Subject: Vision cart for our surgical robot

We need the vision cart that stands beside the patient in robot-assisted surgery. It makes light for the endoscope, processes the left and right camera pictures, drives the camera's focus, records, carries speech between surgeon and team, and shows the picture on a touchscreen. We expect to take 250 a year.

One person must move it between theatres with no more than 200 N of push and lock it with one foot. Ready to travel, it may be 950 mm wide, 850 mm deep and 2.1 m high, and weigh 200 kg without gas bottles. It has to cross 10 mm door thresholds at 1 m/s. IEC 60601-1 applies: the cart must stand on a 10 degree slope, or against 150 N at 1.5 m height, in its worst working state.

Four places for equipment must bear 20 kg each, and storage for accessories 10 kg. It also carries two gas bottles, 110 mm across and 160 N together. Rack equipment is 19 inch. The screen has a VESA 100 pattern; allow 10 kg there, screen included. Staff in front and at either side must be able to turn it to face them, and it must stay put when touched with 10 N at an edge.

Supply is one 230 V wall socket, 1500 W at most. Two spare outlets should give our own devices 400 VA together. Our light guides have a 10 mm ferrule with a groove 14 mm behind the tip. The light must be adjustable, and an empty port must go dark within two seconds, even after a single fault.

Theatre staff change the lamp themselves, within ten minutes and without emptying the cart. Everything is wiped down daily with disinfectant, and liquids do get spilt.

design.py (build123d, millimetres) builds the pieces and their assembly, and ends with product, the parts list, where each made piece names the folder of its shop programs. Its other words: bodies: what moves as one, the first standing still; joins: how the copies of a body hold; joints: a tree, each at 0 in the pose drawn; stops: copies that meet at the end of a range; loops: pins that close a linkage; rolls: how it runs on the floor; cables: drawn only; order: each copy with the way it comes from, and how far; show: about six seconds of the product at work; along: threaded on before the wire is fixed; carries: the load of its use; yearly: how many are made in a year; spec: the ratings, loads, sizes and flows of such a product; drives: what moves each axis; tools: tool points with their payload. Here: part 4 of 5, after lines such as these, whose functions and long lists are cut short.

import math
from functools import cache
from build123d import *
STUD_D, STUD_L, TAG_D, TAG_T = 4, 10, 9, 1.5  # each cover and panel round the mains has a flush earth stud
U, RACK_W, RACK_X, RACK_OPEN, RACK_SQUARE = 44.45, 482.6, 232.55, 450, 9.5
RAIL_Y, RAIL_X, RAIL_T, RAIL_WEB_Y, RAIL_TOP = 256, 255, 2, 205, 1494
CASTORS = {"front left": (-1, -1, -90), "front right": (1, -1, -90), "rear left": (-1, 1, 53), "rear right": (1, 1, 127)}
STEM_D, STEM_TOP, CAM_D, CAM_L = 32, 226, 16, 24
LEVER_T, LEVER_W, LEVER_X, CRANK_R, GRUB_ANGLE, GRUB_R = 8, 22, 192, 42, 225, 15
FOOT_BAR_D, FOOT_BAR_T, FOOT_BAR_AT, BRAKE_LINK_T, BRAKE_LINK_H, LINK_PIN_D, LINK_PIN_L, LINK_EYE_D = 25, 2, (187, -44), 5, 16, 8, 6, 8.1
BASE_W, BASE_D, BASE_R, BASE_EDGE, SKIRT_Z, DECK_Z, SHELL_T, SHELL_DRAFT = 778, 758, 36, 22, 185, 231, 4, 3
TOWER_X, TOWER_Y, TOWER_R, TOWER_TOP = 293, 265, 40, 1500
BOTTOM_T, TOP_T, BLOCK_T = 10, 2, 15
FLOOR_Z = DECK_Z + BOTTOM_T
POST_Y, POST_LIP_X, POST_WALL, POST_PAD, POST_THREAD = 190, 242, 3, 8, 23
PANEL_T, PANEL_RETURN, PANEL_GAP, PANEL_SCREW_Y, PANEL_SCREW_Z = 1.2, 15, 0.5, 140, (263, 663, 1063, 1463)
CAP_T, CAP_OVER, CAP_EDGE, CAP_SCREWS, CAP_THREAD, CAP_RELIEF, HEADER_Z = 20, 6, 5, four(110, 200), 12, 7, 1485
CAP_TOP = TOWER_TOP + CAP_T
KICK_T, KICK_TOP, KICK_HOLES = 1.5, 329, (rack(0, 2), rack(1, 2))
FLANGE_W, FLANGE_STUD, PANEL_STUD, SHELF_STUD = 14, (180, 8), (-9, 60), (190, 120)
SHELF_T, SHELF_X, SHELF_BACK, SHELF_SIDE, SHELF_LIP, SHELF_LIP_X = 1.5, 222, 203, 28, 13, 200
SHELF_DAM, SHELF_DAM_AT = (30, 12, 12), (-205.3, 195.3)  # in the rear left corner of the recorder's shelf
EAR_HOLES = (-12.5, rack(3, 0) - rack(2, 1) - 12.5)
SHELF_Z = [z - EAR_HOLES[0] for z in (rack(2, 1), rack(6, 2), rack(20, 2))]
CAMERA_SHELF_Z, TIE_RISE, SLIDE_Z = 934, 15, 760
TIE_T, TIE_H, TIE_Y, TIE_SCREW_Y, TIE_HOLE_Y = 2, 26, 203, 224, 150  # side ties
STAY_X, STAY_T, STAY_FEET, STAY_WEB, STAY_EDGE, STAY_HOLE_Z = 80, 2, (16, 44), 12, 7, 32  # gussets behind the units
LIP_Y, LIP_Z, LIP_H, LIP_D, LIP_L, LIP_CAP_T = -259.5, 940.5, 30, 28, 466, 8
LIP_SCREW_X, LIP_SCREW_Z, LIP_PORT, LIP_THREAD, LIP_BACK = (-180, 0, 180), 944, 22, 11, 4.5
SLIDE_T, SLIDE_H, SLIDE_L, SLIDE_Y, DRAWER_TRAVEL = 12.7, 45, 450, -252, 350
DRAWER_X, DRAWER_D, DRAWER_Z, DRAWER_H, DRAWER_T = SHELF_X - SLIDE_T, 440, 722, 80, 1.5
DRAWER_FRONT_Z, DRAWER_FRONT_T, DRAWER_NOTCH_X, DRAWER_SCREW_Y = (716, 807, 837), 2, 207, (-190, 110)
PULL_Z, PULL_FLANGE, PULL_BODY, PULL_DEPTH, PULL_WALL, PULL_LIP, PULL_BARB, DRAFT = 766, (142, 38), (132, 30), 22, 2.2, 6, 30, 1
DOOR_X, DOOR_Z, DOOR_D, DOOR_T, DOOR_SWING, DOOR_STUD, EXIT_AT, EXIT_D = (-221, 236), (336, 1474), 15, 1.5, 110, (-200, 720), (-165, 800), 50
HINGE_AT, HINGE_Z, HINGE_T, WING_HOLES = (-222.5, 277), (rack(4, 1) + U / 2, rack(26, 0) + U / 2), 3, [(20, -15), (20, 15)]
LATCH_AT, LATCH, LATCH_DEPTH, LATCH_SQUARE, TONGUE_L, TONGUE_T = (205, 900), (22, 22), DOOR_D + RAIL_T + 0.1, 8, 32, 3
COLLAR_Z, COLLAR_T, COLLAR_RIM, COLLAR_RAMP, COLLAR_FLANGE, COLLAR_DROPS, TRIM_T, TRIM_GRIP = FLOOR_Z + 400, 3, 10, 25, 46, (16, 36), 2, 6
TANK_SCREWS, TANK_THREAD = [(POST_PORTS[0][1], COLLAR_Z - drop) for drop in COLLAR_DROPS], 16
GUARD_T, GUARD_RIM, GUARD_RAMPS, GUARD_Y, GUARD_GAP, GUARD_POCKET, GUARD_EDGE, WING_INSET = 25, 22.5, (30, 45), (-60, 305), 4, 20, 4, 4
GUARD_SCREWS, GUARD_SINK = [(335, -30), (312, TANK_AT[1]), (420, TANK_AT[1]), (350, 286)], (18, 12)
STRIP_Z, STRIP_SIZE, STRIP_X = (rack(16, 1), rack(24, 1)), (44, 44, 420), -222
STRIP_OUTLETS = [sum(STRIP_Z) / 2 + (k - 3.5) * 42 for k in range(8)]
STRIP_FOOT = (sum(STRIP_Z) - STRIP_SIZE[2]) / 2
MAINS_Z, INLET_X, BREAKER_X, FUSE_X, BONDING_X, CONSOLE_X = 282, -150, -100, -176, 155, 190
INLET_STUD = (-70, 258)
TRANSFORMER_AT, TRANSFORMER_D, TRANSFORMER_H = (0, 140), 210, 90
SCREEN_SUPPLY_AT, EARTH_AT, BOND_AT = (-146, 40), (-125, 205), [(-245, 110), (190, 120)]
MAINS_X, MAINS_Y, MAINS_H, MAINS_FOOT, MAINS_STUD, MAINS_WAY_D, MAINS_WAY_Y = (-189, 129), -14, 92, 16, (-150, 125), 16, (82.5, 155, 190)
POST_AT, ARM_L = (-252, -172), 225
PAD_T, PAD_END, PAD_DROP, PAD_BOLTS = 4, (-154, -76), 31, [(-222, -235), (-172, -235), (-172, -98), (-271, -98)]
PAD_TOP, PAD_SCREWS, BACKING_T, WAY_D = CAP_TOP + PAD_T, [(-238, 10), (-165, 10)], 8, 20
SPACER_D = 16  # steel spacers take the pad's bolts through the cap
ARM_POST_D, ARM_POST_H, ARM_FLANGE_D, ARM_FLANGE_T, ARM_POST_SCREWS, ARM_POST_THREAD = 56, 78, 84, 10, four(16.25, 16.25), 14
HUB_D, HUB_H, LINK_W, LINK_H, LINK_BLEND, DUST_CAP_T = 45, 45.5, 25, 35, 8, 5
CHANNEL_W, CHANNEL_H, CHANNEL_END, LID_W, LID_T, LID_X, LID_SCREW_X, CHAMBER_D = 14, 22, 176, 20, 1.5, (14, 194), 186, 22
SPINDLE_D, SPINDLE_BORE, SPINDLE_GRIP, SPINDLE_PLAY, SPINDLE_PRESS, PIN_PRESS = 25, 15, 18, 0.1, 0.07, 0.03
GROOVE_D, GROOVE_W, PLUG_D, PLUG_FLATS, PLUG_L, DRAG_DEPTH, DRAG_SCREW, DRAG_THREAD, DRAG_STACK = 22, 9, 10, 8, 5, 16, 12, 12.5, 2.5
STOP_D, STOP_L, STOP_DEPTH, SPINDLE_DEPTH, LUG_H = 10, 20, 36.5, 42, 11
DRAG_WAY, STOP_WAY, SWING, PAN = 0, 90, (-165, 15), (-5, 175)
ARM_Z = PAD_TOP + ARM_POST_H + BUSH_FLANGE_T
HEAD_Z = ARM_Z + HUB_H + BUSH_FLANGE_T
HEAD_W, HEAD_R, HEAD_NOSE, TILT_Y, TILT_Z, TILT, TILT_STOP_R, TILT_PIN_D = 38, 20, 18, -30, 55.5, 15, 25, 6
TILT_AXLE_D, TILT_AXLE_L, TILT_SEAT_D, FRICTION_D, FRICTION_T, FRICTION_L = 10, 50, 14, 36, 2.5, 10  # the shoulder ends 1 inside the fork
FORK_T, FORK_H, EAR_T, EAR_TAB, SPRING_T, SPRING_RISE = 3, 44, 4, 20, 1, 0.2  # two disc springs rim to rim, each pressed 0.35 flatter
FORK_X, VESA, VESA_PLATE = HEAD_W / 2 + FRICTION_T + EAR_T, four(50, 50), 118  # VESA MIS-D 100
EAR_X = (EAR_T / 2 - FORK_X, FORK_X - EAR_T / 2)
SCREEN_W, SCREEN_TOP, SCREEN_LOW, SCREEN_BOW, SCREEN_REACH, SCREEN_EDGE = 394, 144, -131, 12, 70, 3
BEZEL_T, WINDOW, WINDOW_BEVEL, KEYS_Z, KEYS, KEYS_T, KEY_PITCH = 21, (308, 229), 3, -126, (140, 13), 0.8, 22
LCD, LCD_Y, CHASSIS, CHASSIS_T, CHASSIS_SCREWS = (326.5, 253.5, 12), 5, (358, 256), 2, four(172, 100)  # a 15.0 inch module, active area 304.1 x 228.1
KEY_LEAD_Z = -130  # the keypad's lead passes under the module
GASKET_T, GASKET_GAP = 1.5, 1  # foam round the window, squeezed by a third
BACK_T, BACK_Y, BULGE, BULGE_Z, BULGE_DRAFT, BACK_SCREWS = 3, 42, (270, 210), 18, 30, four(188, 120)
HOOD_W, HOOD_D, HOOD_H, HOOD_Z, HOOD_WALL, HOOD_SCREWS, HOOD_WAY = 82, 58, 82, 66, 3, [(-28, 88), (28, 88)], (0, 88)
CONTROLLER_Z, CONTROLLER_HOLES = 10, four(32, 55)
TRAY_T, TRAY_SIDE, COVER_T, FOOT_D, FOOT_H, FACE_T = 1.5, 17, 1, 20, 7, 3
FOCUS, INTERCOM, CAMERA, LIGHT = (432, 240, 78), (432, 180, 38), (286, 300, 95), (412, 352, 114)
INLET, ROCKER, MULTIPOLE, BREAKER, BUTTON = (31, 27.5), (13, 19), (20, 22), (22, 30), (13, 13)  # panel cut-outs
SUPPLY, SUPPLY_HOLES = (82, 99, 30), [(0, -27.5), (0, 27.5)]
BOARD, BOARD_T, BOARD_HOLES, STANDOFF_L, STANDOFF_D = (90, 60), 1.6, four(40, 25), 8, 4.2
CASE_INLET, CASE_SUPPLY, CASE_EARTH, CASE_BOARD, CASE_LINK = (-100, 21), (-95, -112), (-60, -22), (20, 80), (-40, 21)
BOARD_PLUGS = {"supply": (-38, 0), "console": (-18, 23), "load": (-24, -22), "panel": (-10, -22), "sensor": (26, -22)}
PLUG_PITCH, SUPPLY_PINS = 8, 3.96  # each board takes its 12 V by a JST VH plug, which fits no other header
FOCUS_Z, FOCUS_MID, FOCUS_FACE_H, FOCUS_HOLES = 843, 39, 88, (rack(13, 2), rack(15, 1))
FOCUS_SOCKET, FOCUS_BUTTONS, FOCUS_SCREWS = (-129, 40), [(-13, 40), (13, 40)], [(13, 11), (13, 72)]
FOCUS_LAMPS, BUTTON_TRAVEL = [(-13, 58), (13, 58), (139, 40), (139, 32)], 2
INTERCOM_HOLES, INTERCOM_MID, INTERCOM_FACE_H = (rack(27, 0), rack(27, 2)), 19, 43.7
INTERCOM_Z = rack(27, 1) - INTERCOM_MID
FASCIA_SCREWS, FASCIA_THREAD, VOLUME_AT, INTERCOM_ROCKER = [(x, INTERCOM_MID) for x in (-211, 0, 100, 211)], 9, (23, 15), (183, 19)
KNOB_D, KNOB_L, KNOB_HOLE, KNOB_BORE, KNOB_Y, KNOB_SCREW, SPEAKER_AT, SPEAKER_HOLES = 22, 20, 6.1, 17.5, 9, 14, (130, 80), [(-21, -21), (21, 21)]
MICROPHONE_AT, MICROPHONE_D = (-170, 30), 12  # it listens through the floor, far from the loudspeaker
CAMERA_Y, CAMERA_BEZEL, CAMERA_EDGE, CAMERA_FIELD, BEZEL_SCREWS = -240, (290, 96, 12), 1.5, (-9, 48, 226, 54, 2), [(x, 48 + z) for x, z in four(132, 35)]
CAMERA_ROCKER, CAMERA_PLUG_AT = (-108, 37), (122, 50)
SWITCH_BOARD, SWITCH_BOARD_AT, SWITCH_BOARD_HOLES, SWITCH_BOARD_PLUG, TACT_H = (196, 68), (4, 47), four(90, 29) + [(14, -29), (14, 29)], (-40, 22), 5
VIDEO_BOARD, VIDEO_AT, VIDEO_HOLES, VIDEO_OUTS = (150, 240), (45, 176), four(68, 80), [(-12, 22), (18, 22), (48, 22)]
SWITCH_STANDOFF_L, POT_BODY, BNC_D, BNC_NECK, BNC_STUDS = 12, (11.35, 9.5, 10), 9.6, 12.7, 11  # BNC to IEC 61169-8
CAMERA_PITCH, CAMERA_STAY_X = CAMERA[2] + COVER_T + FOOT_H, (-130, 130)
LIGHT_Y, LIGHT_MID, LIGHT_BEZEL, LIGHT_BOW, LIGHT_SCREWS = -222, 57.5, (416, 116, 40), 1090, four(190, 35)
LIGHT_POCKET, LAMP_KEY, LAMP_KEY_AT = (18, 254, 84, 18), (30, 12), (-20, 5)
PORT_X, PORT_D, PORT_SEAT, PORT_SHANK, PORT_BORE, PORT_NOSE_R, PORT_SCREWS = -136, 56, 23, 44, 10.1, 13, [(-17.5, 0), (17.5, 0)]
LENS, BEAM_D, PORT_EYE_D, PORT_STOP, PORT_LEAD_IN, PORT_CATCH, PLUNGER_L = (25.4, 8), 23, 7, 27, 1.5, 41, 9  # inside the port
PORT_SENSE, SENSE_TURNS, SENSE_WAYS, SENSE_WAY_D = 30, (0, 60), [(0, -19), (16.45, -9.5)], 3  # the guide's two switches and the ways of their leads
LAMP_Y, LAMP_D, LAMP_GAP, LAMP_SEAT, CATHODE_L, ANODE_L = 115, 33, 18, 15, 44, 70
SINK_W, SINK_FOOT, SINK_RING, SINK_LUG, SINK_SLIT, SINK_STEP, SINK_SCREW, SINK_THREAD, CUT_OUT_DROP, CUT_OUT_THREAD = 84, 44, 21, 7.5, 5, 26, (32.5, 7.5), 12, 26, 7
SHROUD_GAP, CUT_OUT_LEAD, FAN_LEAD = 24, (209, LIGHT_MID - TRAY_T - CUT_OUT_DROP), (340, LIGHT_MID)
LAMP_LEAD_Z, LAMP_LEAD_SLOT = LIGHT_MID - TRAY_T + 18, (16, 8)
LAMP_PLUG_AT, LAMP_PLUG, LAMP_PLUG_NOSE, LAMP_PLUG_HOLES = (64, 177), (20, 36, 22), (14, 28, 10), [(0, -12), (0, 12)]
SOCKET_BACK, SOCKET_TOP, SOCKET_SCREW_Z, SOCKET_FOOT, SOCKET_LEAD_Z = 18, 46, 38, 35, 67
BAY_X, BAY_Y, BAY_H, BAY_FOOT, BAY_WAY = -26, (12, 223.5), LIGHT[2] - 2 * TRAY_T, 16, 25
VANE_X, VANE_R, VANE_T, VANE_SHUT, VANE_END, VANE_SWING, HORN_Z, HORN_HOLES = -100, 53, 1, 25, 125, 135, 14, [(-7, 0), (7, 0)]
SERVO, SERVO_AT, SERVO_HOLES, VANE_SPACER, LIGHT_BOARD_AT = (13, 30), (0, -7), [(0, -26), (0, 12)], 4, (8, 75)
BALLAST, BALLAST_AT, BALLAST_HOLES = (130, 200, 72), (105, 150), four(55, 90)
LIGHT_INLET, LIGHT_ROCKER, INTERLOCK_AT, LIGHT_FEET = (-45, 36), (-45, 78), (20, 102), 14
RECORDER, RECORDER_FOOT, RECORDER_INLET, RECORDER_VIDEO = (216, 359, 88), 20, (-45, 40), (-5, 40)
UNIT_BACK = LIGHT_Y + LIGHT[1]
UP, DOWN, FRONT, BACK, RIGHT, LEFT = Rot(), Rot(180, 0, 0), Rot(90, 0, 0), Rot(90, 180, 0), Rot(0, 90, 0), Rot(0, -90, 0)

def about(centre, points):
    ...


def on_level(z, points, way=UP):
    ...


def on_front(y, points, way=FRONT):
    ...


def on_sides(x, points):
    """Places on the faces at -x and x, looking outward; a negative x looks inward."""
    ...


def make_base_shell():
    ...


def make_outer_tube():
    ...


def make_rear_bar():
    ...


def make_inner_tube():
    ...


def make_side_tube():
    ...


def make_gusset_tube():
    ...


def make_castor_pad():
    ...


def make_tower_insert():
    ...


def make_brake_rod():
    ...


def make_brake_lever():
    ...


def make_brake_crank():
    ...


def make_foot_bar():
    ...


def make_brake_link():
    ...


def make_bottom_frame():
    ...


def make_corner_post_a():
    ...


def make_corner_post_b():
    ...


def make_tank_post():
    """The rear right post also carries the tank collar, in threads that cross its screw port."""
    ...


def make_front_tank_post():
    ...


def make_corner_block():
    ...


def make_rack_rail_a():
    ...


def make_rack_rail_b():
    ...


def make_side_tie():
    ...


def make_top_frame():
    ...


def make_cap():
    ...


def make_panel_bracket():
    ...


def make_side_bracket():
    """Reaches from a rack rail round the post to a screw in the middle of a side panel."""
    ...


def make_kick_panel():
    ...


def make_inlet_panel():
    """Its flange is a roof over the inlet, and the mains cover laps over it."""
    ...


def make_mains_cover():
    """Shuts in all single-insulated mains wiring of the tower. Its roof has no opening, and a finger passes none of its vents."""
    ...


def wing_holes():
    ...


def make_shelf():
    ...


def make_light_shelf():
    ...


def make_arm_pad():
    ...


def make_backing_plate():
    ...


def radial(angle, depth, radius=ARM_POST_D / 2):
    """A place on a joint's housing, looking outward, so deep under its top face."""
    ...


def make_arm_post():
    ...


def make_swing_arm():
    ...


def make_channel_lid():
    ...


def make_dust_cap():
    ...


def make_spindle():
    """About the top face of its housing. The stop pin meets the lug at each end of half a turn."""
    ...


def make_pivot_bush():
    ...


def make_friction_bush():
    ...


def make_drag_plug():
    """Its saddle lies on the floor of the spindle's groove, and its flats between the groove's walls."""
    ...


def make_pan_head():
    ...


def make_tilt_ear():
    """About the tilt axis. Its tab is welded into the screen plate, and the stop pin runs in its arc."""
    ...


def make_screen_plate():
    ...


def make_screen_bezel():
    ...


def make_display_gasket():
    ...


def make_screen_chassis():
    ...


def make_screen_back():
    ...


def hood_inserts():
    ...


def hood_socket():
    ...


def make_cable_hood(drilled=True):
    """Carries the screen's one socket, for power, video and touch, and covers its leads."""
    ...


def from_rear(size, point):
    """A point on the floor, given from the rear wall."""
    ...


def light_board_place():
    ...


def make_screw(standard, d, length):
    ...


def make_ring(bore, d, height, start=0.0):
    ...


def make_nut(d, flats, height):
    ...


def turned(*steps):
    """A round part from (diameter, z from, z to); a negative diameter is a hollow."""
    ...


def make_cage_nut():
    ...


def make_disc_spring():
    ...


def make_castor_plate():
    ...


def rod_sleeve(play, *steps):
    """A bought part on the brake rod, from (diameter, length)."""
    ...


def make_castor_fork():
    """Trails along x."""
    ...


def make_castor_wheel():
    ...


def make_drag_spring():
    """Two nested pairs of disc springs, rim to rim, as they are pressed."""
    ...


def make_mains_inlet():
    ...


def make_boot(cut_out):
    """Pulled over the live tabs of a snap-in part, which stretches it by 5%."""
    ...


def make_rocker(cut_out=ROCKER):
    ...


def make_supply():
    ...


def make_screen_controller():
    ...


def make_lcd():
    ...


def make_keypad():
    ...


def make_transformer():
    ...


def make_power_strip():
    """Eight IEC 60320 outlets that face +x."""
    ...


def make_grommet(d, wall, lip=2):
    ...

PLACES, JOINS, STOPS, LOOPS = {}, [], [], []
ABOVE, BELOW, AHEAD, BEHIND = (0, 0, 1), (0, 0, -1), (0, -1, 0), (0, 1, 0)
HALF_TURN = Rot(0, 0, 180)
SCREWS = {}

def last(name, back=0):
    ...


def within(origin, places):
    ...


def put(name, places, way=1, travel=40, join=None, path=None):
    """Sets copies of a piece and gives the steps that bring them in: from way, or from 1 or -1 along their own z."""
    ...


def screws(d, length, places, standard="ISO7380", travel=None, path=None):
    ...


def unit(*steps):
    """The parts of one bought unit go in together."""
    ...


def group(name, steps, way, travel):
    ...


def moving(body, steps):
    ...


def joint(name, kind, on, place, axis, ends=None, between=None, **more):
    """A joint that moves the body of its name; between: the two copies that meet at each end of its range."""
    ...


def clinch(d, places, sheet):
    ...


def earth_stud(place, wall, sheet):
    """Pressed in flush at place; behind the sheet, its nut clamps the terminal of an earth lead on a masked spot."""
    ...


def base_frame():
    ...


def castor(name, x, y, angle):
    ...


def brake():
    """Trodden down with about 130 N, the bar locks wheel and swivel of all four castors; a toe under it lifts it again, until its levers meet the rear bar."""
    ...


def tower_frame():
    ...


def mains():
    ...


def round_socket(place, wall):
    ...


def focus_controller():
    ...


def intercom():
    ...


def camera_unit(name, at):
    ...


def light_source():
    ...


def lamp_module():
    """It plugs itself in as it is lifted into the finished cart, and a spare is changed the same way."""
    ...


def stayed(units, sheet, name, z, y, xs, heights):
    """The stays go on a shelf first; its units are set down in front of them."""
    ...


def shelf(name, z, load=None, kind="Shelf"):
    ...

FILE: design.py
def camera_shelf():
    z, lip = CAMERA_SHELF_Z, Pos(0, LIP_Y, LIP_Z)
    nuts = [(s * TIE_HOLE_Y, z + TIE_RISE) for s in (-1, 1)]
    steps = put("Camera shelf", Pos(0, 0, z)) + clinch(4, on_sides(SHELF_T - SHELF_X, nuts), "Camera shelf-1")
    steps += put("Shelf lip", lip, AHEAD) + screws(4, 6, on_front(LIP_Y + SHELF_T, [(x, LIP_SCREW_Z) for x in LIP_SCREW_X], BACK))
    steps += put("Lip cap", lip * Pos(LIP_L / 2, 0), (1, 0, 0)) + put("Lip cap", lip * Pos(-LIP_L / 2, 0) * Rot(0, 180, 0), (-1, 0, 0))
    steps += screws(3, 16, within(lip, on_sides(LIP_L / 2 + LIP_CAP_T, [(-LIP_PORT, 0)])), "ISO10642")
    stack = camera_unit("left camera unit", CAMERA_AT[0]) + camera_unit("right camera unit", CAMERA_AT[1])
    steps += stayed(stack, "Camera shelf-1", "Stack stay", z, CAMERA_Y + CAMERA[1], CAMERA_STAY_X, [STAY_HOLE_Z, STAY_HOLE_Z + CAMERA_PITCH])
    return group("camera shelf", steps, AHEAD, 520) + screws(4, 8, on_sides(SHELF_X + TIE_T, nuts))


def drawer():
    steps, at = [], Pos(0, -RAIL_Y, DRAWER_Z)
    for s in (-1, 1):
        place = Pos(s * SHELF_X, SLIDE_Y, SLIDE_Z) * Rot(0, 180 * (s < 0), 0)
        steps += unit(*put("Slide track", place, (-s, 0, 0)), *moving("drawer", put("Slide runner", place)))
    steps += screws(4, 6, on_sides(SHELF_X + TIE_T, [(s * TIE_HOLE_Y, SLIDE_Z) for s in (-1, 1)]))
    box = put("Drawer box", at) + put("Drawer front", at, AHEAD, 20, ("Drawer box-1", "weld"))  # spot welds
    box += put("Drawer pull", on_front(-RAIL_Y - DRAWER_FRONT_T, [(0, PULL_Z)]), join=("Drawer front-1", "snap"))
    joint("drawer", "slide", "cart", Pos(0, -RAIL_Y, SLIDE_Z), AHEAD, (0, DRAWER_TRAVEL), ["Slide runner-1", "Slide track-1"], holds_by=["Slide runner-1", "Slide track-1"])
    fixing = screws(4, 6, on_sides(DRAWER_T - DRAWER_X, [(y, SLIDE_Z) for y in DRAWER_SCREW_Y]))
    fixing = [{"put": step["put"], "path": [tuple(20 * v for v in step["from"]), (0, 0, DRAWER_H)]} for step in fixing]
    return steps + moving("drawer", group("drawer", box, AHEAD, 480) + fixing)


def bush_and_stop(top, housing):
    return put("Pivot bush", top, 1, 60, (housing, "press")) + put("Stop pin", top * radial(STOP_WAY, STOP_DEPTH, SPINDLE_BORE / 2), 1, 25, (housing, "press"))


def spindle(top, ends, holder):
    """Turned so that its lug faces away from the stop pin in the middle of the range."""
    return put("Spindle", top * Rot(0, 0, STOP_WAY + 90 - sum(ends) / 2), BELOW, 30, (holder, "press"))


def drag(name, on, top, ends, k):
    """The set screw, locked with threadlocker, presses the plug through disc springs with 1100 N, which follow its wear: 6 N m."""
    spring = GROOVE_D / 2 + PLUG_L
    steps = put("Drag plug", top * radial(DRAG_WAY, DRAG_DEPTH, GROOVE_D / 2), travel=25) + put("Drag spring", top * radial(DRAG_WAY, DRAG_DEPTH, spring), travel=20)
    steps += screws(DRAG_SCREW, 10, top * radial(DRAG_WAY, DRAG_DEPTH, spring + DRAG_STACK + 10), "ISO4026")
    joint(name, "hinge", on, top, ABOVE, ends, [f"Spindle-{k}", f"Stop pin-{k}"], holds_by=[f"Drag plug-{k}", f"Spindle-{k}"])
    return moving(on, steps)


def screen():
    at, seat = SCREEN_AT, LCD_Y + LCD[2]
    holes = about((0, CONTROLLER_Z), CONTROLLER_HOLES)
    chassis = put("Screen chassis", at * Pos(0, seat, 0))
    chassis += put("Standoff M4x22", within(at, on_front(seat, VESA, BACK)), -1, 30, ("Screen chassis-1", "press"))
    chassis += put("Standoff M3x8", within(at, on_front(seat, holes, BACK)), -1, 12, ("Screen chassis-1", "press"))
    chassis += put("Screen controller", within(at, on_front(seat + STANDOFF_L, [(0, CONTROLLER_Z)], BACK))) + screws(3, 6, within(at, on_front(seat + STANDOFF_L + BOARD_T, holes, BACK)))
    back = put("Cable hood", HOOD_AT) + put("Threaded insert", within(HOOD_AT, hood_inserts()), 1, 8, ("Cable hood-1", "press"))  # melted in
    back += round_socket(HOOD_AT * hood_socket(), HOOD_WALL)
    back += put("Screen back", at, AHEAD) + screws(3, 8, within(at, on_front(BACK_Y - BACK_T, HOOD_SCREWS)))
    steps = put("Screen bezel", at) + put("Keypad", within(at, on_front(KEYS_T, [(0, KEYS_Z)])), join=("Screen bezel-1", "glue"))
    steps += put("Display gasket", at * Pos(0, LCD_Y - GASKET_GAP, 0), BEHIND, join=("Screen bezel-1", "glue")) + put("Touch display", at * Pos(0, LCD_Y, 0), BEHIND)
    steps += group("screen chassis", chassis, BEHIND, 40) + screws(3, 8, within(at, on_front(seat + CHASSIS_T, CHASSIS_SCREWS, BACK)))
    steps += group("screen back", back, BEHIND, 40) + screws(3, 10, within(at, on_front(BEZEL_T + BACK_T, BACK_SCREWS, BACK)))
    return group("screen", steps, AHEAD, 60) + screws(4, 12, within(at, on_front(BACK_Y + FORK_T, VESA, BACK)))


def arm():
    foot, link = Pos(*POST_AT, PAD_TOP), Pos(*POST_AT, ARM_Z)
    swing, pan, head = foot * Pos(0, 0, ARM_POST_H), link * Pos(ARM_L, 0, HUB_H), Pos(*PAN_AT, HEAD_Z)
    post = put("Arm post", foot) + bush_and_stop(swing, "Arm post-1") + put("Arm pad", Pos(0, 0, CAP_TOP), BELOW) + put("Pad grommet", foot * DOWN, 1, 15, ("Arm pad-1", "snap"))
    post += screws(5, 16, on_level(CAP_TOP, about(POST_AT, ARM_POST_SCREWS), DOWN), "ISO4762")
    steps = put("Cap spacer", on_level(TOWER_TOP, PAD_BOLTS)) + group("arm post", post, ABOVE, 50)
    steps += put("Backing plate", Pos(0, 0, TOWER_TOP - TOP_T), path=[(0, 0, -70), (150, 0, 0), (0, -260, 0)]) + screws(8, 35, on_level(PAD_TOP, PAD_BOLTS))
    steps += screws(4, 12, on_front(-TOWER_Y - CAP_OVER - PAD_T, about((0, TOWER_TOP), PAD_SCREWS)))
    body = put("Swing arm", link) + spindle(swing, SWING, "Swing arm-1") + bush_and_stop(pan, "Swing arm-1")
    steps += moving("swing", group("swing arm", body, ABOVE, 60)) + drag("swing", "cart", swing, SWING, 1)
    # The screen's harness, whose plug passes every bore, is drawn up through the open hub and channel before these are shut
    lid = put("Channel lid", link * Pos(0, 0, HUB_H - LID_T)) + screws(3, 8, link * Pos(LID_SCREW_X, 0, HUB_H))
    steps += moving("swing", lid + put("Dust cap", link * Pos(0, 0, HUB_H), join=("Swing arm-1", "press")))
    body = put("Pan head", head) + spindle(pan, PAN, "Pan head-1") + put("Friction bush", within(TILT_AT, on_sides(HEAD_W / 2, [(0, 0)])), join=("Pan head-1", "press"))
    steps += moving("pan", group("pan head", body, ABOVE, 60)) + drag("pan", "swing", pan, PAN, 2)
    fork = put("Screen plate", SCREEN_AT * Pos(0, BACK_Y, 0)) + put("Tilt ear", [TILT_AT * Pos(x, 0) for x in EAR_X], BEHIND, 20, ("Screen plate-1", "weld"))
    steps += moving("tilt", group("tilt fork", fork, AHEAD, 70))
    steps += moving("pan", put("Tilt stop pin", TILT_AT * Pos(-TILT_AXLE_L / 2, TILT_STOP_R, 0) * RIGHT, 1, 60, ("Pan head-1", "press")))
    rims = TILT_AT * Pos(FORK_X + SPRING_T + SPRING_RISE, 0, 0) * RIGHT
    clamp = put("Tilt axle", TILT_AT * Pos(-FORK_X, 0, 0) * LEFT, travel=70) + put("Disc spring", rims * DOWN, -1) + put("Disc spring", rims)
    # 1100 N on two rims, 15 from the axis, hold 6.6 N m: the rated 10 kg take 4.8 of them, and the cart's own screen 1.9
    steps += moving("tilt", clamp + put("Lock nut M8", rims * Pos(0, 0, SPRING_T + SPRING_RISE)) + screen())
    steps += moving("tilt", put("Round plug", HOOD_AT * hood_socket(), 1, 14, ("Round socket-1", "press")))
    joint("tilt", "hinge", "pan", TILT_AT, (1, 0, 0), (-TILT, TILT), ["Tilt ear-1", "Tilt stop pin-1"], holds_by=["Friction bush-2", "Tilt ear-2"])
    return steps


def plugs():
    steps = []
    for (inlet, owner), z in zip(MAINS_LOADS, STRIP_OUTLETS):
        steps += put("Mains plug", Pos(STRIP_X + STRIP_SIZE[0] / 2 - 2, STRIP_Y, z) * Location(Plane.YZ), 1, 20, ("Power strip-1", "press"))
        steps += put("Mains plug", inlet * Rot(0, 0, -90 * owner.startswith("Mains inlet")), 1, 20, (owner, "press"))
    for place, owner in VIDEO_PORTS:
        steps += put("BNC plug", place, 1, 16, (owner, "press"))
    for place, owner in LINK_PORTS:
        steps += put("Round plug", place, 1, 14, (owner, "press"))
    return steps


def rear_door():
    face = RAIL_Y + DOOR_D
    hinges, latch = [Pos(*HINGE_AT, z) for z in HINGE_Z], on_front(face, [LATCH_AT], BACK)[0]
    door = put("Rear door", Pos(0, RAIL_Y, 0)) + clinch(5, on_front(face - DOOR_T, wing_holes()), "Rear door-1") + earth_stud(DOOR_STUD_AT, DOOR_T, "Rear door-1")
    steps = moving("door", door + put("Rear grommet", on_front(face - DOOR_T, [EXIT_AT], BACK), 1, 15, ("Rear door-1", "snap")))
    steps += unit(*moving("door", put("Door latch", latch, join=("Rear door-1", "snap"))), *moving("latch", put("Latch knob", latch)))
    for place in hinges:
        steps += unit(*put("Hinge leaf", place, BEHIND), *moving("door", put("Hinge wing", place)))
    steps += moving("door", screws(5, 10, on_front(face + HINGE_T, wing_holes(), BACK)))
    joint("door", "hinge", "cart", hinges[0], ABOVE, (0, DOOR_SWING), after={"latch": 90}, holds_by="hand")
    joint("latch", "hinge", "door", latch, BEHIND, (0, 90), holds_by=["Latch knob-1", "Door latch-1"])
    steps = group("rear door", steps, BEHIND, 40) + screws(6, 12, on_front(RAIL_Y + HINGE_T, [(-RACK_X, z) for z in HINGE_HOLES], BACK))
    return steps + moving("latch", put("Latch tongue", latch, -1, 130) + screws(5, 10, latch * Pos(0, 0, -LATCH_DEPTH - TONGUE_T) * DOWN, travel=130))


def panels():
    steps = []
    for turn, s in ((UP, 1), (HALF_TURN, -1)):
        panel = put("Side panel", turn * Pos(TOWER_X, 0, FLOOR_Z)) + earth_stud(turn * PANEL_STUD_AT, PANEL_T, last("Side panel"))
        steps += group(last("Side panel").lower(), panel, (s, 0, 0), 40)
    steps += screws(5, 10, on_sides(TOWER_X, [(s * PANEL_SCREW_Y, z) for s in (-1, 1) for z in PANEL_SCREW_Z]))
    seats = on_level(FLOOR_Z + GUARD_T - GUARD_SINK[1], GUARD_SCREWS)
    steps += put("Tank floor", Pos(0, 0, FLOOR_Z), (1, 0, 0)) + put("Washer M6", seats) + screws(6, 25, [seat * Pos(0, 0, 3) for seat in seats])
    steps += put("Tank collar", Pos(0, 0, COLLAR_Z), (1, 0, 0)) + screws(6, 16, [Pos(TOWER_X + COLLAR_T, s * y, z) * RIGHT for s in (-1, 1) for y, z in TANK_SCREWS])
    return steps + put("Edge trim", Pos(0, 0, COLLAR_Z), (1, 0, 0), 120, ("Tank collar-1", "clamp"))


def rear_of(at, size, point):
    return at * on_front(size[1], [point], BACK)[0]


FRONT_HOLES = [*KICK_HOLES, *(z + h for z in SHELF_Z for h in EAR_HOLES), *FOCUS_HOLES, *INTERCOM_HOLES, HEADER_Z]
REAR_HOLES, HINGE_HOLES = [*KICK_HOLES, HEADER_Z], [z + s * U / 2 for z in HINGE_Z for s in (-1, 1)]
FOCUS_AT, INTERCOM_AT, LIGHT_AT = Pos(0, -RAIL_Y, FOCUS_Z), Pos(0, -RAIL_Y, INTERCOM_Z), Pos(0, LIGHT_Y, SHELF_Z[1] + FOOT_H)
LAMP_FLOOR_AT = LIGHT_AT * Pos(PORT_X, 0, TRAY_T)
CAMERA_AT = [Pos(0, CAMERA_Y, CAMERA_SHELF_Z + FOOT_H + k * CAMERA_PITCH) for k in (0, 1)]
RECORDER_AT = Pos(0, UNIT_BACK - RECORDER[1], SHELF_Z[2] + RECORDER_FOOT)
KICK_STUD_AT, DOOR_STUD_AT = Pos(FLANGE_STUD[0], FLANGE_STUD[1] - RAIL_Y, KICK_TOP) * DOWN, on_front(RAIL_Y + DOOR_D, [DOOR_STUD])[0]
MAINS_STUD_AT, INLET_STUD_AT = Pos(*MAINS_STUD, FLOOR_Z + MAINS_H + COVER_T) * DOWN, on_front(RAIL_Y + KICK_T, [INLET_STUD])[0]
SHELF_STUD_AT, PANEL_STUD_AT = Pos(*SHELF_STUD, SHELF_Z[0]) * DOWN, Pos(TOWER_X + PANEL_STUD[0], POST_Y - PANEL_GAP, FLOOR_Z + PANEL_STUD[1]) * FRONT
PAN_AT, STRIP_Y = (POST_AT[0] + ARM_L, POST_AT[1]), RAIL_Y - RAIL_T - STRIP_SIZE[1] / 2
TILT_AT = Pos(PAN_AT[0], PAN_AT[1] + TILT_Y, HEAD_Z + TILT_Z)
SCREEN_AT = TILT_AT * Pos(0, -SCREEN_REACH, 0)
HOOD_AT = SCREEN_AT * Pos(0, BACK_Y, HOOD_Z) * Rot(DRAFT, 0, 0)
MAINS_LOADS = [(rear_of(LIGHT_AT, LIGHT, LIGHT_INLET), "Mains inlet-2"), (rear_of(FOCUS_AT, FOCUS, CASE_INLET), "Mains inlet-3"),
               (rear_of(CAMERA_AT[0], CAMERA, CASE_INLET), "Mains inlet-4"), (rear_of(CAMERA_AT[1], CAMERA, CASE_INLET), "Mains inlet-5"),
               (rear_of(RECORDER_AT, RECORDER, RECORDER_INLET) * Pos(0, 0, -2), "Video recorder-1"), (rear_of(INTERCOM_AT, INTERCOM, CASE_INLET), "Mains inlet-6")]
VIDEO_PORTS = [(rear_of(at, CAMERA, point), f"Video board-{k}") for k, at in enumerate(CAMERA_AT, 1) for point in VIDEO_OUTS] + [(rear_of(RECORDER_AT, RECORDER, RECORDER_VIDEO), "Video recorder-1")]
LINK_PORTS = [(rear_of(FOCUS_AT, FOCUS, CASE_LINK), "Round socket-3"), (rear_of(INTERCOM_AT, INTERCOM, CASE_LINK), "Round socket-4")]

ORDER = base_frame() + [step for name, corner in CASTORS.items() for step in castor(name, *corner)] + brake() + put("Base shell", Pos(0, 0, SKIRT_Z), ABOVE, 60)
ORDER += tower_frame() + arm() + mains() + shelf("bay floor", SHELF_Z[0]) + shelf("light shelf", SHELF_Z[1], light_source, "Light shelf") + drawer() + focus_controller() + camera_shelf()
ORDER += shelf("recorder shelf", SHELF_Z[2], lambda: put("Shelf dam", Pos(*SHELF_DAM_AT, SHELF_Z[2]), join=("Shelf-2", "glue")) + put("Video recorder", RECORDER_AT)) + intercom() + plugs() + rear_door() + panels() + lamp_module()

# Supply: 230 V at the inlet (fuses of 6.3 A), through the two-pole 6 A breaker to the 1500 VA isolation transformer. Its floating 230 V side (6.5 A) feeds
# the screen's supply, through a 1 A fuse, and the power strip. That has a cord to each of the six units (550 VA) and two spare outlets behind a 2 A breaker (460 VA).
# The fuses in the units' inlets are of 1 A, and of 4 A in the light source. Every supply has a clip-on cover over its terminals, drawn open
# 12 V rails, 4.2 A each: one supply under the mains cover for the screen, and one in each camera unit, the focus controller and the intercom.
# The focus motor (12 V, 0.5 A) is in the camera head: the focus board's bridge drives it through the front socket, from the buttons or the console's pedal.
# The lamp (14 V, 21 A), its fan and its key hang on the ballast, whose live lead runs through switch and cover interlock. The ballast's enable loop runs
# through the lamp module's plug and thermal cut-out. Its 12 V output (2 A) also feeds the attenuator board, whose 5 V (1 A) drives the servo (0.6 A at stall)
# by one four-core lead, which brings the vane's angle back: two keys set the vane, and it shuts whenever one of the guide's two switches is open, until both have opened and closed again. If it isn't shut a second
# later, or the board is dead, the ballast's second enable loop opens and the lamp goes out.
# The left camera unit locks the right one by the genlock lead. Both video channels, the pedal, the two-way intercom and the screen's touch signal (RS-232) reach
# the console through the socket beside the inlet. The stop buttons are on the console and the arm cart.
CABLES = []
BLACK, BROWN, BLUE, RED, EARTH, SIGNAL = "black rubber", "brown plastic", "blue plastic", "red plastic", "#7fae2a plastic", "grey rubber"


def cable(d, finish, corners, at=Pos(), bodies=None):
    """Runs straight from corner to corner, with bends of four diameters' radius; bodies: what carries each straight."""
    points = [(at * Pos(*corner)).position for corner in corners]
    legs = [b - a for a, b in zip(points, points[1:])]
    bends = [0, *(4 * d * math.tan(math.radians(a.get_angle(b)) / 2) for a, b in zip(legs, legs[1:])), 0]
    through = []
    for k, leg in enumerate(legs):
        way, share = leg.normalized(), min(1, leg.length / (bends[k] + bends[k + 1] + 0.01))
        ends = [points[k] + way * bends[k] * share, points[k + 1] - way * bends[k + 1] * share]
        through += [[bodies[k] if bodies else "cart", [round(v, 1) for v in end], [round(v, 3) for v in way]] for end in ends[:1 + (share < 1 or (ends[1] - ends[0]).length > 1) * (share == 1)]]
    CABLES.append({"d": d, "finish": finish, "through": through})


def pair(corners, apart, at=Pos(), colours=(BROWN, BLUE), d=1.6):
    for s, finish in zip((-0.5, 0.5), colours):
        cable(d, finish, [tuple(Vector(corner) + Vector(apart) * s) for corner in corners], at)


def wire_cover(at, size):
    """The earth lead from tray to cover; gives the middle of the tray's terminal."""
    (x, y), low, high = from_rear(size, CASE_EARTH), TRAY_T + 1, size[2] - 1
    cable(1.6, EARTH, [(x, y + TAG_D / 2, low), (x, size[1] - 6, low), (x, size[1] - 6, high), (x, y + TAG_D / 2, high)], at)
    return (x, y, low)


def wire_supply(at, size, switch=None):
    """Inlet, switch if there is one, supply and earth studs of a case; gives the supply's 12 V terminals."""
    (x, z), y = CASE_INLET, size[1] - 24
    (u, v), top = from_rear(size, CASE_SUPPLY), TRAY_T + SUPPLY[2] - 14
    v += SUPPLY[1] / 2 - 7
    tag = wire_cover(at, size)
    if switch:
        sx, sy, sz, lane = switch
        pair([(x, y, z - 2), (x, y - 14, z - 2), (lane, y - 14, z - 2), (lane, sy + 30, sz - 4), (sx, sy + 14, sz - 4), (sx, sy, sz - 4)], (4, 2, 0), at)
        pair([(sx, sy, sz + 4), (sx, sy + 14, sz + 4), (lane, sy + 30, sz + 4), (lane, y - 22, 33), (u - 25, y - 22, 33), (u - 25, v, 33), (u - 25, v, top)], (4, 2, 0), at)
    else:
        pair([(x, y, z - 2), (x, y - 14, z - 2), (u - 25, y - 28, 32), (u - 25, v, 32), (u - 25, v, top)], (10, 0, 0), at)
    cable(1.6, EARTH, [(x, y, z + 3), (x, y - 8, z + 3), (tag[0] - 20, y - 8, z + 3), (tag[0] - 16, tag[1], 4), (tag[0] - TAG_D / 2, *tag[1:])], at)
    cable(1.6, EARTH, [(tag[0], tag[1] - TAG_D / 2, tag[2]), (tag[0], tag[1] - 18, 4), (u - 5, v + 22, 32), (u - 5, v, 32), (u - 5, v, top)], at)
    return (u + 22, v, top)


def wire_rack_board(at, size, low):
    """Gives the places of the board's plugs."""
    plug = {name: (*about(CASE_BOARD, [point])[0], STANDOFF_L + BOARD_T) for name, point in BOARD_PLUGS.items()}
    pair([low, (*low[:2], 34), (-35, low[1], 34), (*plug["supply"][:2], 30), plug["supply"]], (0, SUPPLY_PINS, 0), at, (RED, BLACK))
    cable(3, SIGNAL, [(CASE_LINK[0], size[1] - 14, CASE_LINK[1]), (CASE_LINK[0], size[1] - 34, CASE_LINK[1]), (*plug["console"][:2], 26), plug["console"]], at)
    return plug


def wire_to_front(at, d, plug, point, y):
    cable(d, SIGNAL, [plug, (*plug[:2], max(point[1], 26)), (point[0], y + 16, point[1]), (point[0], y, point[1])], at)


def wire_units():
    plug = wire_rack_board(FOCUS_AT, FOCUS, wire_supply(FOCUS_AT, FOCUS))
    wire_to_front(FOCUS_AT, 3, plug["load"], FOCUS_SOCKET, 14 - FACE_T)
    for k, (x, z) in enumerate(FOCUS_BUTTONS + FOCUS_LAMPS):
        for s in (-1, 1):
            pin = tuple(Vector(plug["panel"]) + Vector(k * PLUG_PITCH + s, 0))
            wire_to_front(FOCUS_AT, 1.2, pin, (x + s, z), 20 - FACE_T if (x, z) in FOCUS_BUTTONS else 5)
    plug = wire_rack_board(INTERCOM_AT, INTERCOM, wire_supply(INTERCOM_AT, INTERCOM, (INTERCOM_ROCKER[0], 3, INTERCOM_ROCKER[1], 183)))
    for s in (-2, 0, 2):
        wire_to_front(INTERCOM_AT, 1.2, tuple(Vector(plug["panel"]) + Vector(s, 0)), (VOLUME_AT[0] + 2 * s, VOLUME_AT[1]), TRAY_T + 10)
    pair([plug["load"], (*plug["load"][:2], 32), (*SPEAKER_AT, 32), (*SPEAKER_AT, TRAY_T + 21)], (0, 2.5, 0), INTERCOM_AT, (RED, BLACK), 1.2)
    pair([plug["sensor"], (*plug["sensor"][:2], 26), (*MICROPHONE_AT, 26), (*MICROPHONE_AT, 8)], (2.5, 2.5, 0), INTERCOM_AT, (RED, BLACK), 1.2)
    for at in CAMERA_AT:
        low, top = wire_supply(at, CAMERA, (CAMERA_ROCKER[0], 10, CAMERA_ROCKER[1] + 4, CAMERA_ROCKER[0] - 20)), TRAY_T + 8 + BOARD_T
        pair([low, (*low[:2], 40), (-18, low[1], 40), (-18, low[1], top)], (0, 2.5, 0), at, (RED, BLACK))
        x, z = about(SWITCH_BOARD_AT, [SWITCH_BOARD_PLUG])[0]
        pair([(x, SWITCH_STANDOFF_L + BOARD_T, z), (x, 30, z), (x + 20, 70, z), (x + 20, 70, top)], (6, 0, 0), at, (SIGNAL, SIGNAL), 2.5)  # four cores each
        x, z = CAMERA_PLUG_AT
        cable(5, SIGNAL, [(x, 10, z), (x, 40, z), (x - 18, 72, z), (x - 18, 72, top)], at)


def wire_light_source():
    at, d, (x, z), (_, high), (u, v) = LIGHT_AT, LIGHT[1], LIGHT_INLET, LIGHT_ROCKER, INTERLOCK_AT
    rear, flank = BALLAST_AT[1] + BALLAST[1] / 2, BALLAST_AT[0] - BALLAST[0] / 2
    pair([(x, d - 24, z - 2), (x, d - 44, z - 2), (x, d - 44, high - 4), (x, d - 20, high - 4)], (10, 0, 0), at)
    cable(1.6, BROWN, [(x - 3, d - 20, high + 4), (x - 3, d - 36, high + 4), (u - 5, d - 36, v), (u - 5, d - TRAY_T - 10, v)], at)
    cable(1.6, BROWN, [(u + 5, d - TRAY_T - 10, v), (u + 5, d - 36, v), (flank + 20, rear + 30, 30), (flank + 20, rear, 30)], at)
    cable(1.6, BLUE, [(x + 3, d - 20, high + 4), (x + 3, d - 54, high + 4), (flank + 30, rear + 30, 30), (flank + 30, rear, 30)], at)
    tag = wire_cover(at, LIGHT)
    cable(1.6, EARTH, [(x, d - 24, z + 3), (x, d - 56, z + 3), (tag[0], d - 56, 4), (tag[0], tag[1] - TAG_D / 2, tag[2])], at)
    cable(1.6, EARTH, [(tag[0] + TAG_D / 2, *tag[1:]), (0, tag[1], 4), (flank + 40, rear + 30, 30), (flank + 40, rear, 30)], at)
    # The lamp and its cut-out reach the ballast through the module's plug
    floor, wall, (px, py), half = LAMP_FLOOR_AT, flank - PORT_X, LAMP_PLUG_AT, LAMP_PLUG[1] / 2
    lug = LIGHT_MID - TRAY_T + SINK_SCREW[0]
    for s, finish in ((-1, BLACK), (1, RED)):
        y, lane = LAMP_Y + s * LAMP_LEAD_SLOT[0] / 4, px + 3 + 3 * s
        cable(5, finish, [(SINK_LUG + 1, LAMP_Y + s * (LAMP_GAP / 2 + 2), lug), (26, y, lug - 4.5), (38, y, LAMP_LEAD_Z), (lane, y, LAMP_LEAD_Z), (lane, y, 11), (lane, py - half, 11)], floor)
        cable(5, finish, [(px, py + 6 * s, SOCKET_TOP), (px, py + 6 * s, SOCKET_LEAD_Z), (wall, py + 6 * s, SOCKET_LEAD_Z)], floor)
    y, z = CUT_OUT_LEAD
    pair([(0, LAMP_Y + LAMP_GAP / 2 + ANODE_L + 11, z), (0, y, z), (px, y, z), (px, y, 11), (px, py + half, 11)], (1.4, 0, 1.4), floor, (SIGNAL, SIGNAL), 1.2)
    z = SOCKET_LEAD_Z - 7
    pair([(px, py + 15, SOCKET_TOP), (px, py + 15, z), (px + 28, py, z), (wall, py, z)], (0, 2, 0), floor, (SIGNAL, SIGNAL), 1.2)
    pair([(wall, rear - 20, 20), (px, rear - 20, 20), (px, *FAN_LEAD), (40, *FAN_LEAD)], (0, 0, 2), floor, (RED, BLACK), 1.2)
    # The lamp's key goes to the ballast; the other two keys, the guide's switches, the servo and the second enable loop go to the attenuator board
    plug = {name: tuple((light_board_place() * Pos(*point, STANDOFF_L + BOARD_T)).position) for name, point in BOARD_PLUGS.items()}
    down = lambda name, z: [(*plug[name][:2], z), plug[name]]
    x, z = about((0, LIGHT_MID), [LAMP_KEY_AT])[0]
    pair([(x, 0, z + 2), (x, 20, z + 2), (flank + 20, 25, 35), (flank + 20, rear - BALLAST[1], 35)], (0, 0, 2), at, (RED, BLACK), 1.2)
    cable(2, SIGNAL, [(x, 0, z - 3), *down("panel", z - 3)], at)
    pair([(flank, plug["supply"][1], 35), *down("supply", 35)], (0, SUPPLY_PINS, 0), at, (RED, BLACK), 1.2)
    pair([(flank, plug["console"][1], 35), *down("console", 35)], (0, 2.5, 0), at, (SIGNAL, SIGNAL), 1.2)
    for s, finish in zip((1.5, 0.5, -0.5, -1.5), (SIGNAL, SIGNAL, RED, BLACK)):
        (u, v, w), high, lane = plug["load"], 45 + 2.5 * s, BAY_X + 2.5
        cable(1.2, finish, [(VANE_X + SERVO[0] / 2, 6.5, high), (lane, 6.5, high), (lane, v + 2.5 * s, high), (u, v + 2.5 * s, high), (u, v + 2.5 * s, w)], at)
    for k, (u, v) in enumerate(SENSE_WAYS):
        share, way, low, (pin, row, foot) = (PORT_BORE / 2 + PLUNGER_L + 0.1) / math.hypot(u, v), PORT_X + u, LIGHT_MID + v, plug["sensor"]
        row, lane, switch = row + 3 * k, 20 + 3 * k, (PORT_X + u * share, -PORT_SENSE, LIGHT_MID + v * share)
        pair([switch, (way, -PORT_SENSE, low), (way, 8, low), (way, 8, lane), (x, 8, lane), (x, row, lane + 4), (pin, row, lane + 4), (pin, row, foot)], (1.4, 1.6, 0), at, (RED, BLACK), 0.8)


def bond(stud, wall, way, point, angle, via=(), body="cart"):
    """An earth lead from a panel's stud, which it leaves along way, to a screw on the bottom frame, which it meets from angle."""
    start, clear = (tuple((stud * Pos(way[0] * r, way[1] * r, wall + rise)).position) for r, rise in ((TAG_D / 2, 1.5), (28, 6)))
    end = [tuple(Vector(*point, FLOOR_Z + rise) + Vector(r, 0).rotate(Axis.Z, angle)) for r, rise in ((26, 6), (6, 2))]
    cable(2.5, EARTH, [start, clear, *via, *end], bodies=[body] + ["cart"] * (len(via) + 2))


def wire_tower():
    back, z, low, (ex, ey), (tx, ty) = RAIL_Y + KICK_T, MAINS_Z, FLOOR_Z + 2, EARTH_AT, TRANSFORMER_AT
    ring = lambda angle, r=0: tuple(Vector(tx, ty, z) + Vector(TRANSFORMER_D / 2 + r, 0).rotate(Axis.Z, angle))
    (u, _), (v, cord_y, earth_y), top = SCREEN_SUPPLY_AT, MAINS_WAY_Y, FLOOR_Z + SUPPLY[2] - 14
    # Under the mains cover
    pair([(INLET_X, back - 24, z - 2), (INLET_X, back - 48, z - 2), (BREAKER_X, back - 48, z - 4), (BREAKER_X, back - 20, z - 4)], (8, 3, 0), d=2.5)
    pair([(BREAKER_X, back - 20, z + 4), (BREAKER_X, back - 44, z + 4), ring(143)], (5, 3, 0), d=2.5)
    cable(2.5, BROWN, [ring(165), ring(165, 20), (FUSE_X, earth_y, z - 8), (FUSE_X, back - 42, z - 3), (FUSE_X, back - 30, z - 3)])
    cable(1.6, BROWN, [(FUSE_X, back - 30, z + 3), (FUSE_X, back - 42, z + 3), (FUSE_X, earth_y, z + 15), (u + 25, v, z + 15), (u + 25, v, top)])
    cable(1.6, BLUE, [ring(200), (u + 31, v + 14, z), (u + 31, v, z), (u + 31, v, top)])
    cable(2.5, EARTH, [(INLET_X, back - 24, z + 3), (INLET_X, ey, z + 3), (INLET_X, ey, low + 1), (ex - 6, ey, low)])
    cable(1.6, EARTH, [(u + 15, v, top), (u + 15, v, z), (ex, ey - 40, low + 4), (ex, ey - 6, low)])
    bond(MAINS_STUD_AT, COVER_T, (0, -1), EARTH_AT, -120)
    bond(INLET_STUD_AT, KICK_T, (-1, 0), EARTH_AT, 45)
    # Only a sheathed cord, its earth lead and the screen's 12 V leave it
    cable(7, BLACK, [(ring(172)[0], cord_y, z), (STRIP_X + 4, cord_y, z), (STRIP_X + 4, STRIP_Y - 4, z), (STRIP_X + 4, STRIP_Y - 4, STRIP_FOOT)])
    cable(2.5, EARTH, [(ex - 5, ey - 3, low), (ex - 25, earth_y, low + 2), (ex - 40, earth_y, z), (STRIP_X + 16, earth_y, z), (STRIP_X + 16, STRIP_Y - 8, z), (STRIP_X + 16, STRIP_Y - 8, STRIP_FOOT)])
    # The equipotential pin, the panels, the bay floor and the door are bonded to the bottom frame
    left, right = BOND_AT
    cable(2.5, EARTH, [(BONDING_X, RAIL_Y - TAG_T, z - 6), (BONDING_X, RAIL_Y - 6, z - 28), (BONDING_X, right[1] + 40, low + 4), (right[0] - 4, right[1] + 4, low)])
    bond(KICK_STUD_AT, KICK_T, (0, -1), right, -90)
    bond(PANEL_STUD_AT, PANEL_T, (-1, 0), right, 30)
    bond(SHELF_STUD_AT, SHELF_T, (0, -1), right, 90)
    bond(HALF_TURN * PANEL_STUD_AT, PANEL_T, (-1, 0), left, -100)
    bond(DOOR_STUD_AT, DOOR_T, (0, -1), left, 90, [(DOOR_STUD[0], STRIP_Y + 10, DOOR_Z[0] + 50), (DOOR_STUD[0] - 30, STRIP_Y + 10, z + 25)], "door")
    # A cord from the strip to each unit, in lanes behind the shelves
    for (inlet, _), outlet, lane in zip(MAINS_LOADS, STRIP_OUTLETS, (-142, -128, -114, -100, -45, -100)):
        x, y, high = (inlet * Pos(0, 0, 34)).position
        turn = [] if lane == x else [(x, STRIP_Y, high)] if y > UNIT_BACK else [(lane, y + 80, high), (x, y + 30, high)]
        cable(6, BLACK, [(STRIP_X + STRIP_SIZE[0] / 2 + 32, STRIP_Y, outlet), (lane, STRIP_Y, outlet), (lane, STRIP_Y, high), *turn, (x, y, high)])
    left, left_spare, left_sync, right, right_spare, right_sync, recorder = (tuple((place * Pos(0, 0, 34)).position) for place, _ in VIDEO_PORTS)
    pedal, voice = (tuple((place * Pos(0, 0, 38)).position) for place, _ in LINK_PORTS)
    # The leads to the console's socket cross between the mains cover and the bay floor
    gap = DOOR_Z[0] + 5
    console = lambda k: [(CONSOLE_X + 4 * k, SHELF_BACK, gap), (CONSOLE_X + 4 * k, SHELF_BACK, z), (CONSOLE_X + 4 * k, back - 22, z)]
    for k, ((x, y, high), lane) in enumerate(((voice, -27), (pedal, -21), (left, -15), (right, -9)), -2):
        cable(4.5, SIGNAL, [(x, y, high), (x, y + 30, high), (lane, SHELF_BACK - 30, high), (lane, SHELF_BACK + 12, high), (lane, SHELF_BACK + 12, gap), *console(k)])
    cable(4.5, SIGNAL, [left_spare, (left_spare[0], STRIP_Y, left_spare[2]), (recorder[0], STRIP_Y, recorder[2]), recorder])
    cable(4.5, SIGNAL, [left_sync, (left_sync[0], left_sync[1] + 30, left_sync[2]), (right_sync[0], right_sync[1] + 30, right_sync[2]), right_sync])
    # Power, touch and video go up behind the left panel, through the hollow spindle and the arm's channel, and loop to the screen's plug; they are free to twist over a metre
    (px, py), (sx, sy, sz), channel, apart = POST_AT, SCREEN_AT.position, ARM_Z + HUB_H - 10, 3.7
    plug, rise, lane = (HOOD_AT * hood_socket() * Pos(0, 0, 38)).position, right_spare[2] + 40, py + 22
    starts = ([(u - 25, v, top), (u - 25, v, z), (px, v, z), (px, lane - apart, z)], [*console(2)[::-1], (px, lane, gap)],
              [right_spare, (right_spare[0], 140, right_spare[2]), (0, 140, rise), (px, 140, rise), (px, lane + apart, rise)])
    for start, s, finish in zip(starts, (-apart, 0, apart), (BLACK, SIGNAL, SIGNAL)):
        start += [(px, lane + s, TOWER_TOP - 200), (px, py + s, TOWER_TOP - 100)]
        arm_way = [(px, py + s, TOWER_TOP), (px, py + s, ARM_Z - SPINDLE_DEPTH), (px, py + s, channel), (px + CHANNEL_END - 10, py + s, channel), (px + CHANNEL_END - 10, py + s, sz + 22)]
        plug_way = [(sx + s, plug.Y + 30, sz + 50), (sx + s, plug.Y + 30, plug.Z), (sx + s / 2, plug.Y, plug.Z)]
        cable(3.5, finish, start + arm_way + plug_way, bodies=["cart"] * (len(start) + 1) + ["swing"] * 3 + ["pan"] + ["tilt"] * 2)
    seat, socket = LCD_Y + LCD[2], SCREEN_AT.inverse() * HOOD_AT * hood_socket()
    inside = [tuple((socket * Pos(0, 0, -depth)).position) for depth in (14, 26)]
    cable(3.5, SIGNAL, [*inside, (0, BACK_Y + 14, HOOD_WAY[1]), (0, 31, HOOD_WAY[1]), (0, 31, CONTROLLER_Z + 59)], SCREEN_AT, ["tilt"] * 4)
    cable(0.5, SIGNAL, [(0, KEYS_T, KEY_LEAD_Z), (0, seat + 2.8, KEY_LEAD_Z), (0, seat + 2.8, -70), (0, seat + STANDOFF_L + 1, -60), (0, seat + STANDOFF_L + 1, CONTROLLER_Z - 60)], SCREEN_AT, ["tilt"] * 4)
    cable(2, SIGNAL, [(-85, seat, 0), (-85, seat + STANDOFF_L + 1, 0), (-37, seat + STANDOFF_L + 1, 0)], SCREEN_AT, ["tilt"] * 2)


wire_units()
wire_light_source()
wire_tower()


def copies(name, piece=None):
    piece = piece or make_screw(*SCREWS[name])
    return [place * piece for place in PLACES[name]]


if __name__ == "__main__":
    assembly = Compound(children=[
        *copies("Inner tube", make_inner_tube()),  # Inner tube
        *copies("Side tube", make_side_tube()),  # Side tube
        *copies("Tower insert", make_tower_insert()),  # Tower insert
        *copies("Gusset tube", make_gusset_tube()),  # Gusset tube
        *copies("Castor pad", make_castor_pad()),  # Castor pad
        *copies("Outer tube", make_outer_tube()),  # Outer tube
        *copies("Rear bar", make_rear_bar()),  # Rear bar
        *copies("Castor plate", make_castor_plate()),  # Castor plate
        *copies("Castor fork", make_castor_fork()),  # Castor fork
        *copies("Castor wheel", make_castor_wheel()),  # Castor wheel
        *copies("Castor cam", rod_sleeve(0.1, (CAM_D, CAM_L), (CAM_D + 3, 8))),  # Castor cam
        *copies("Brake lever", make_brake_lever()),  # Brake lever
        *copies("Foot bar", make_foot_bar()),  # Foot bar
        *copies("Brake rod", make_brake_rod()),  # Brake rod
        *copies("Brake crank", make_brake_crank()),  # Brake crank
        *copies("Rod collar", rod_sleeve(0, (LEVER_W, LEVER_T))),  # Rod collar
        *copies("Brake link", make_brake_link()),  # Brake link
        *copies("Link pin", turned((13, 0, 5.5), (LINK_PIN_D - 0.03, -LINK_PIN_L, 0), (6, -LINK_PIN_L - 11, -LINK_PIN_L), (-4, 2.5, 5.5))),  # Link pin
        *copies("Base shell", make_base_shell()),  # Base shell
        *copies("Bottom frame", make_bottom_frame()),  # Bottom frame
        *copies("Power supply", make_supply()),  # Power supply
        *copies("Corner post A", make_corner_post_a()),  # Corner post A
        *copies("Corner post B", make_corner_post_b()),  # Corner post B
        *copies("Tank post", make_tank_post()),  # Tank post
        *copies("Front tank post", make_front_tank_post()),  # Front tank post
        *copies("Isolation transformer", make_transformer()),  # Isolation transformer
        *copies("Earth tag M6", make_ring(6.4, 12, TAG_T)),  # Earth tag M6
        *copies("Panel bracket", make_panel_bracket()),  # Panel bracket
        *copies("Rack rail A", make_rack_rail_a()),  # Rack rail A
        *copies("Cage nut", make_cage_nut()),  # Cage nut
        *copies("Rack rail B", make_rack_rail_b()),  # Rack rail B
        *copies("Side tie", make_side_tie()),  # Side tie
        *copies("Side bracket", make_side_bracket()),  # Side bracket
        *copies("Corner block", make_corner_block()),  # Corner block
        *copies("Top frame", make_top_frame()),  # Top frame
        *copies("Top grommet", make_grommet(WAY_D, TOP_T)),  # Top grommet
        *copies("Pad grommet", make_grommet(WAY_D, PAD_T, lip=1)),  # Pad grommet
        *copies("Cap", make_cap()),  # Cap
        *copies("Cap spacer", make_ring(8.4, SPACER_D, CAP_T)),  # Cap spacer
        *copies("Arm post", make_arm_post()),  # Arm post
        *copies("Pivot bush", make_pivot_bush()),  # Pivot bush
        *copies("Stop pin", turned((STOP_D, 0, STOP_L))),  # Stop pin
        *copies("Arm pad", make_arm_pad()),  # Arm pad
        *copies("Backing plate", make_backing_plate()),  # Backing plate
        *copies("Swing arm", make_swing_arm()),  # Swing arm
        *copies("Spindle", make_spindle()),  # Spindle
        *copies("Channel lid", make_channel_lid()),  # Channel lid
        *copies("Dust cap", make_dust_cap()),  # Dust cap
        *copies("Drag plug", make_drag_plug()),  # Drag plug
        *copies("Drag spring", make_drag_spring()),  # Drag spring
        *copies("Pan head", make_pan_head()),  # Pan head
        *copies("Friction bush", make_friction_bush()),  # Friction bush
        *copies("Screen plate", make_screen_plate()),  # Screen plate
        *copies("Tilt ear", make_tilt_ear()),  # Tilt ear
        *copies("Tilt stop pin", turned((TILT_PIN_D, 0, TILT_AXLE_L))),  # Tilt stop pin
        *copies("Tilt axle", turned((16, 0, 7), (TILT_AXLE_D - 0.03, -TILT_AXLE_L, 0), (8, -TILT_AXLE_L - 13, -TILT_AXLE_L), (-5, 3, 7))),  # Tilt axle
        *copies("Disc spring", make_disc_spring()),  # Disc spring
        *copies("Lock nut M8", make_nut(8, 13, 9.2)),  # Lock nut M8
        *copies("Screen chassis", make_screen_chassis()),  # Screen chassis
        *copies("Standoff M4x22", make_ring(4, 7.1, 22)),  # Standoff M4x22
        *copies("Standoff M3x8", make_ring(3, STANDOFF_D, STANDOFF_L)),  # Standoff M3x8
        *copies("Standoff M3x12", make_ring(3, STANDOFF_D, SWITCH_STANDOFF_L)),  # Standoff M3x12
        *copies("Screen controller", make_screen_controller()),  # Screen controller
        *copies("Screen back", make_screen_back()),  # Screen back
        *copies("Cable hood", make_cable_hood()),  # Cable hood
        *copies("Threaded insert", make_ring(3, 4, 3, -3)),  # Threaded insert
        *copies("Screen bezel", make_screen_bezel()),  # Screen bezel
        *copies("Keypad", make_keypad()),  # Keypad
        *copies("Display gasket", make_display_gasket()),  # Display gasket
        *copies("Touch display", make_lcd()),  # Touch display
        *copies("Inlet panel", make_inlet_panel()),  # Inlet panel
        *copies("Mains inlet", make_mains_inlet()),  # Mains inlet
        *copies("Circuit breaker", make_rocker(BREAKER)),  # Circuit breaker
        *copies("Inlet boot", make_boot(INLET)),  # Inlet boot
        *copies("Breaker boot", make_boot(BREAKER)),  # Breaker boot
        *copies("Bonding pin", turned((6, -14, 18), (12, 0, 4))),  # Bonding pin
        *copies("Nut M6", make_nut(6, 10, 5.2)),  # Nut M6
        *copies("Fuse holder", turned((12, -30, 0), (15, 0, 3), (11, 3, 7))),  # Fuse holder
        *copies("Mains cover", make_mains_cover()),  # Mains cover
        *copies("Mains grommet", make_grommet(MAINS_WAY_D, COVER_T, lip=1.5)),  # Mains grommet
        *copies("Kick panel", make_kick_panel()),  # Kick panel
        *copies("Power strip", make_power_strip()),  # Power strip
        *copies("Washer M6", make_ring(6.4, 17, 3)),  # Washer M6
        *copies("Shelf", make_shelf()),  # Shelf
        *copies("Light shelf", make_light_shelf()),  # Light shelf
        *copies("Earth stud", turned((STUD_D, 0, STUD_L))),  # Earth stud
        *copies("Earth tag M4", make_ring(4.3, TAG_D, TAG_T)),  # Earth tag M4
        *copies("Nut M4", make_nut(4, 7, 3.2)),  # Nut M4
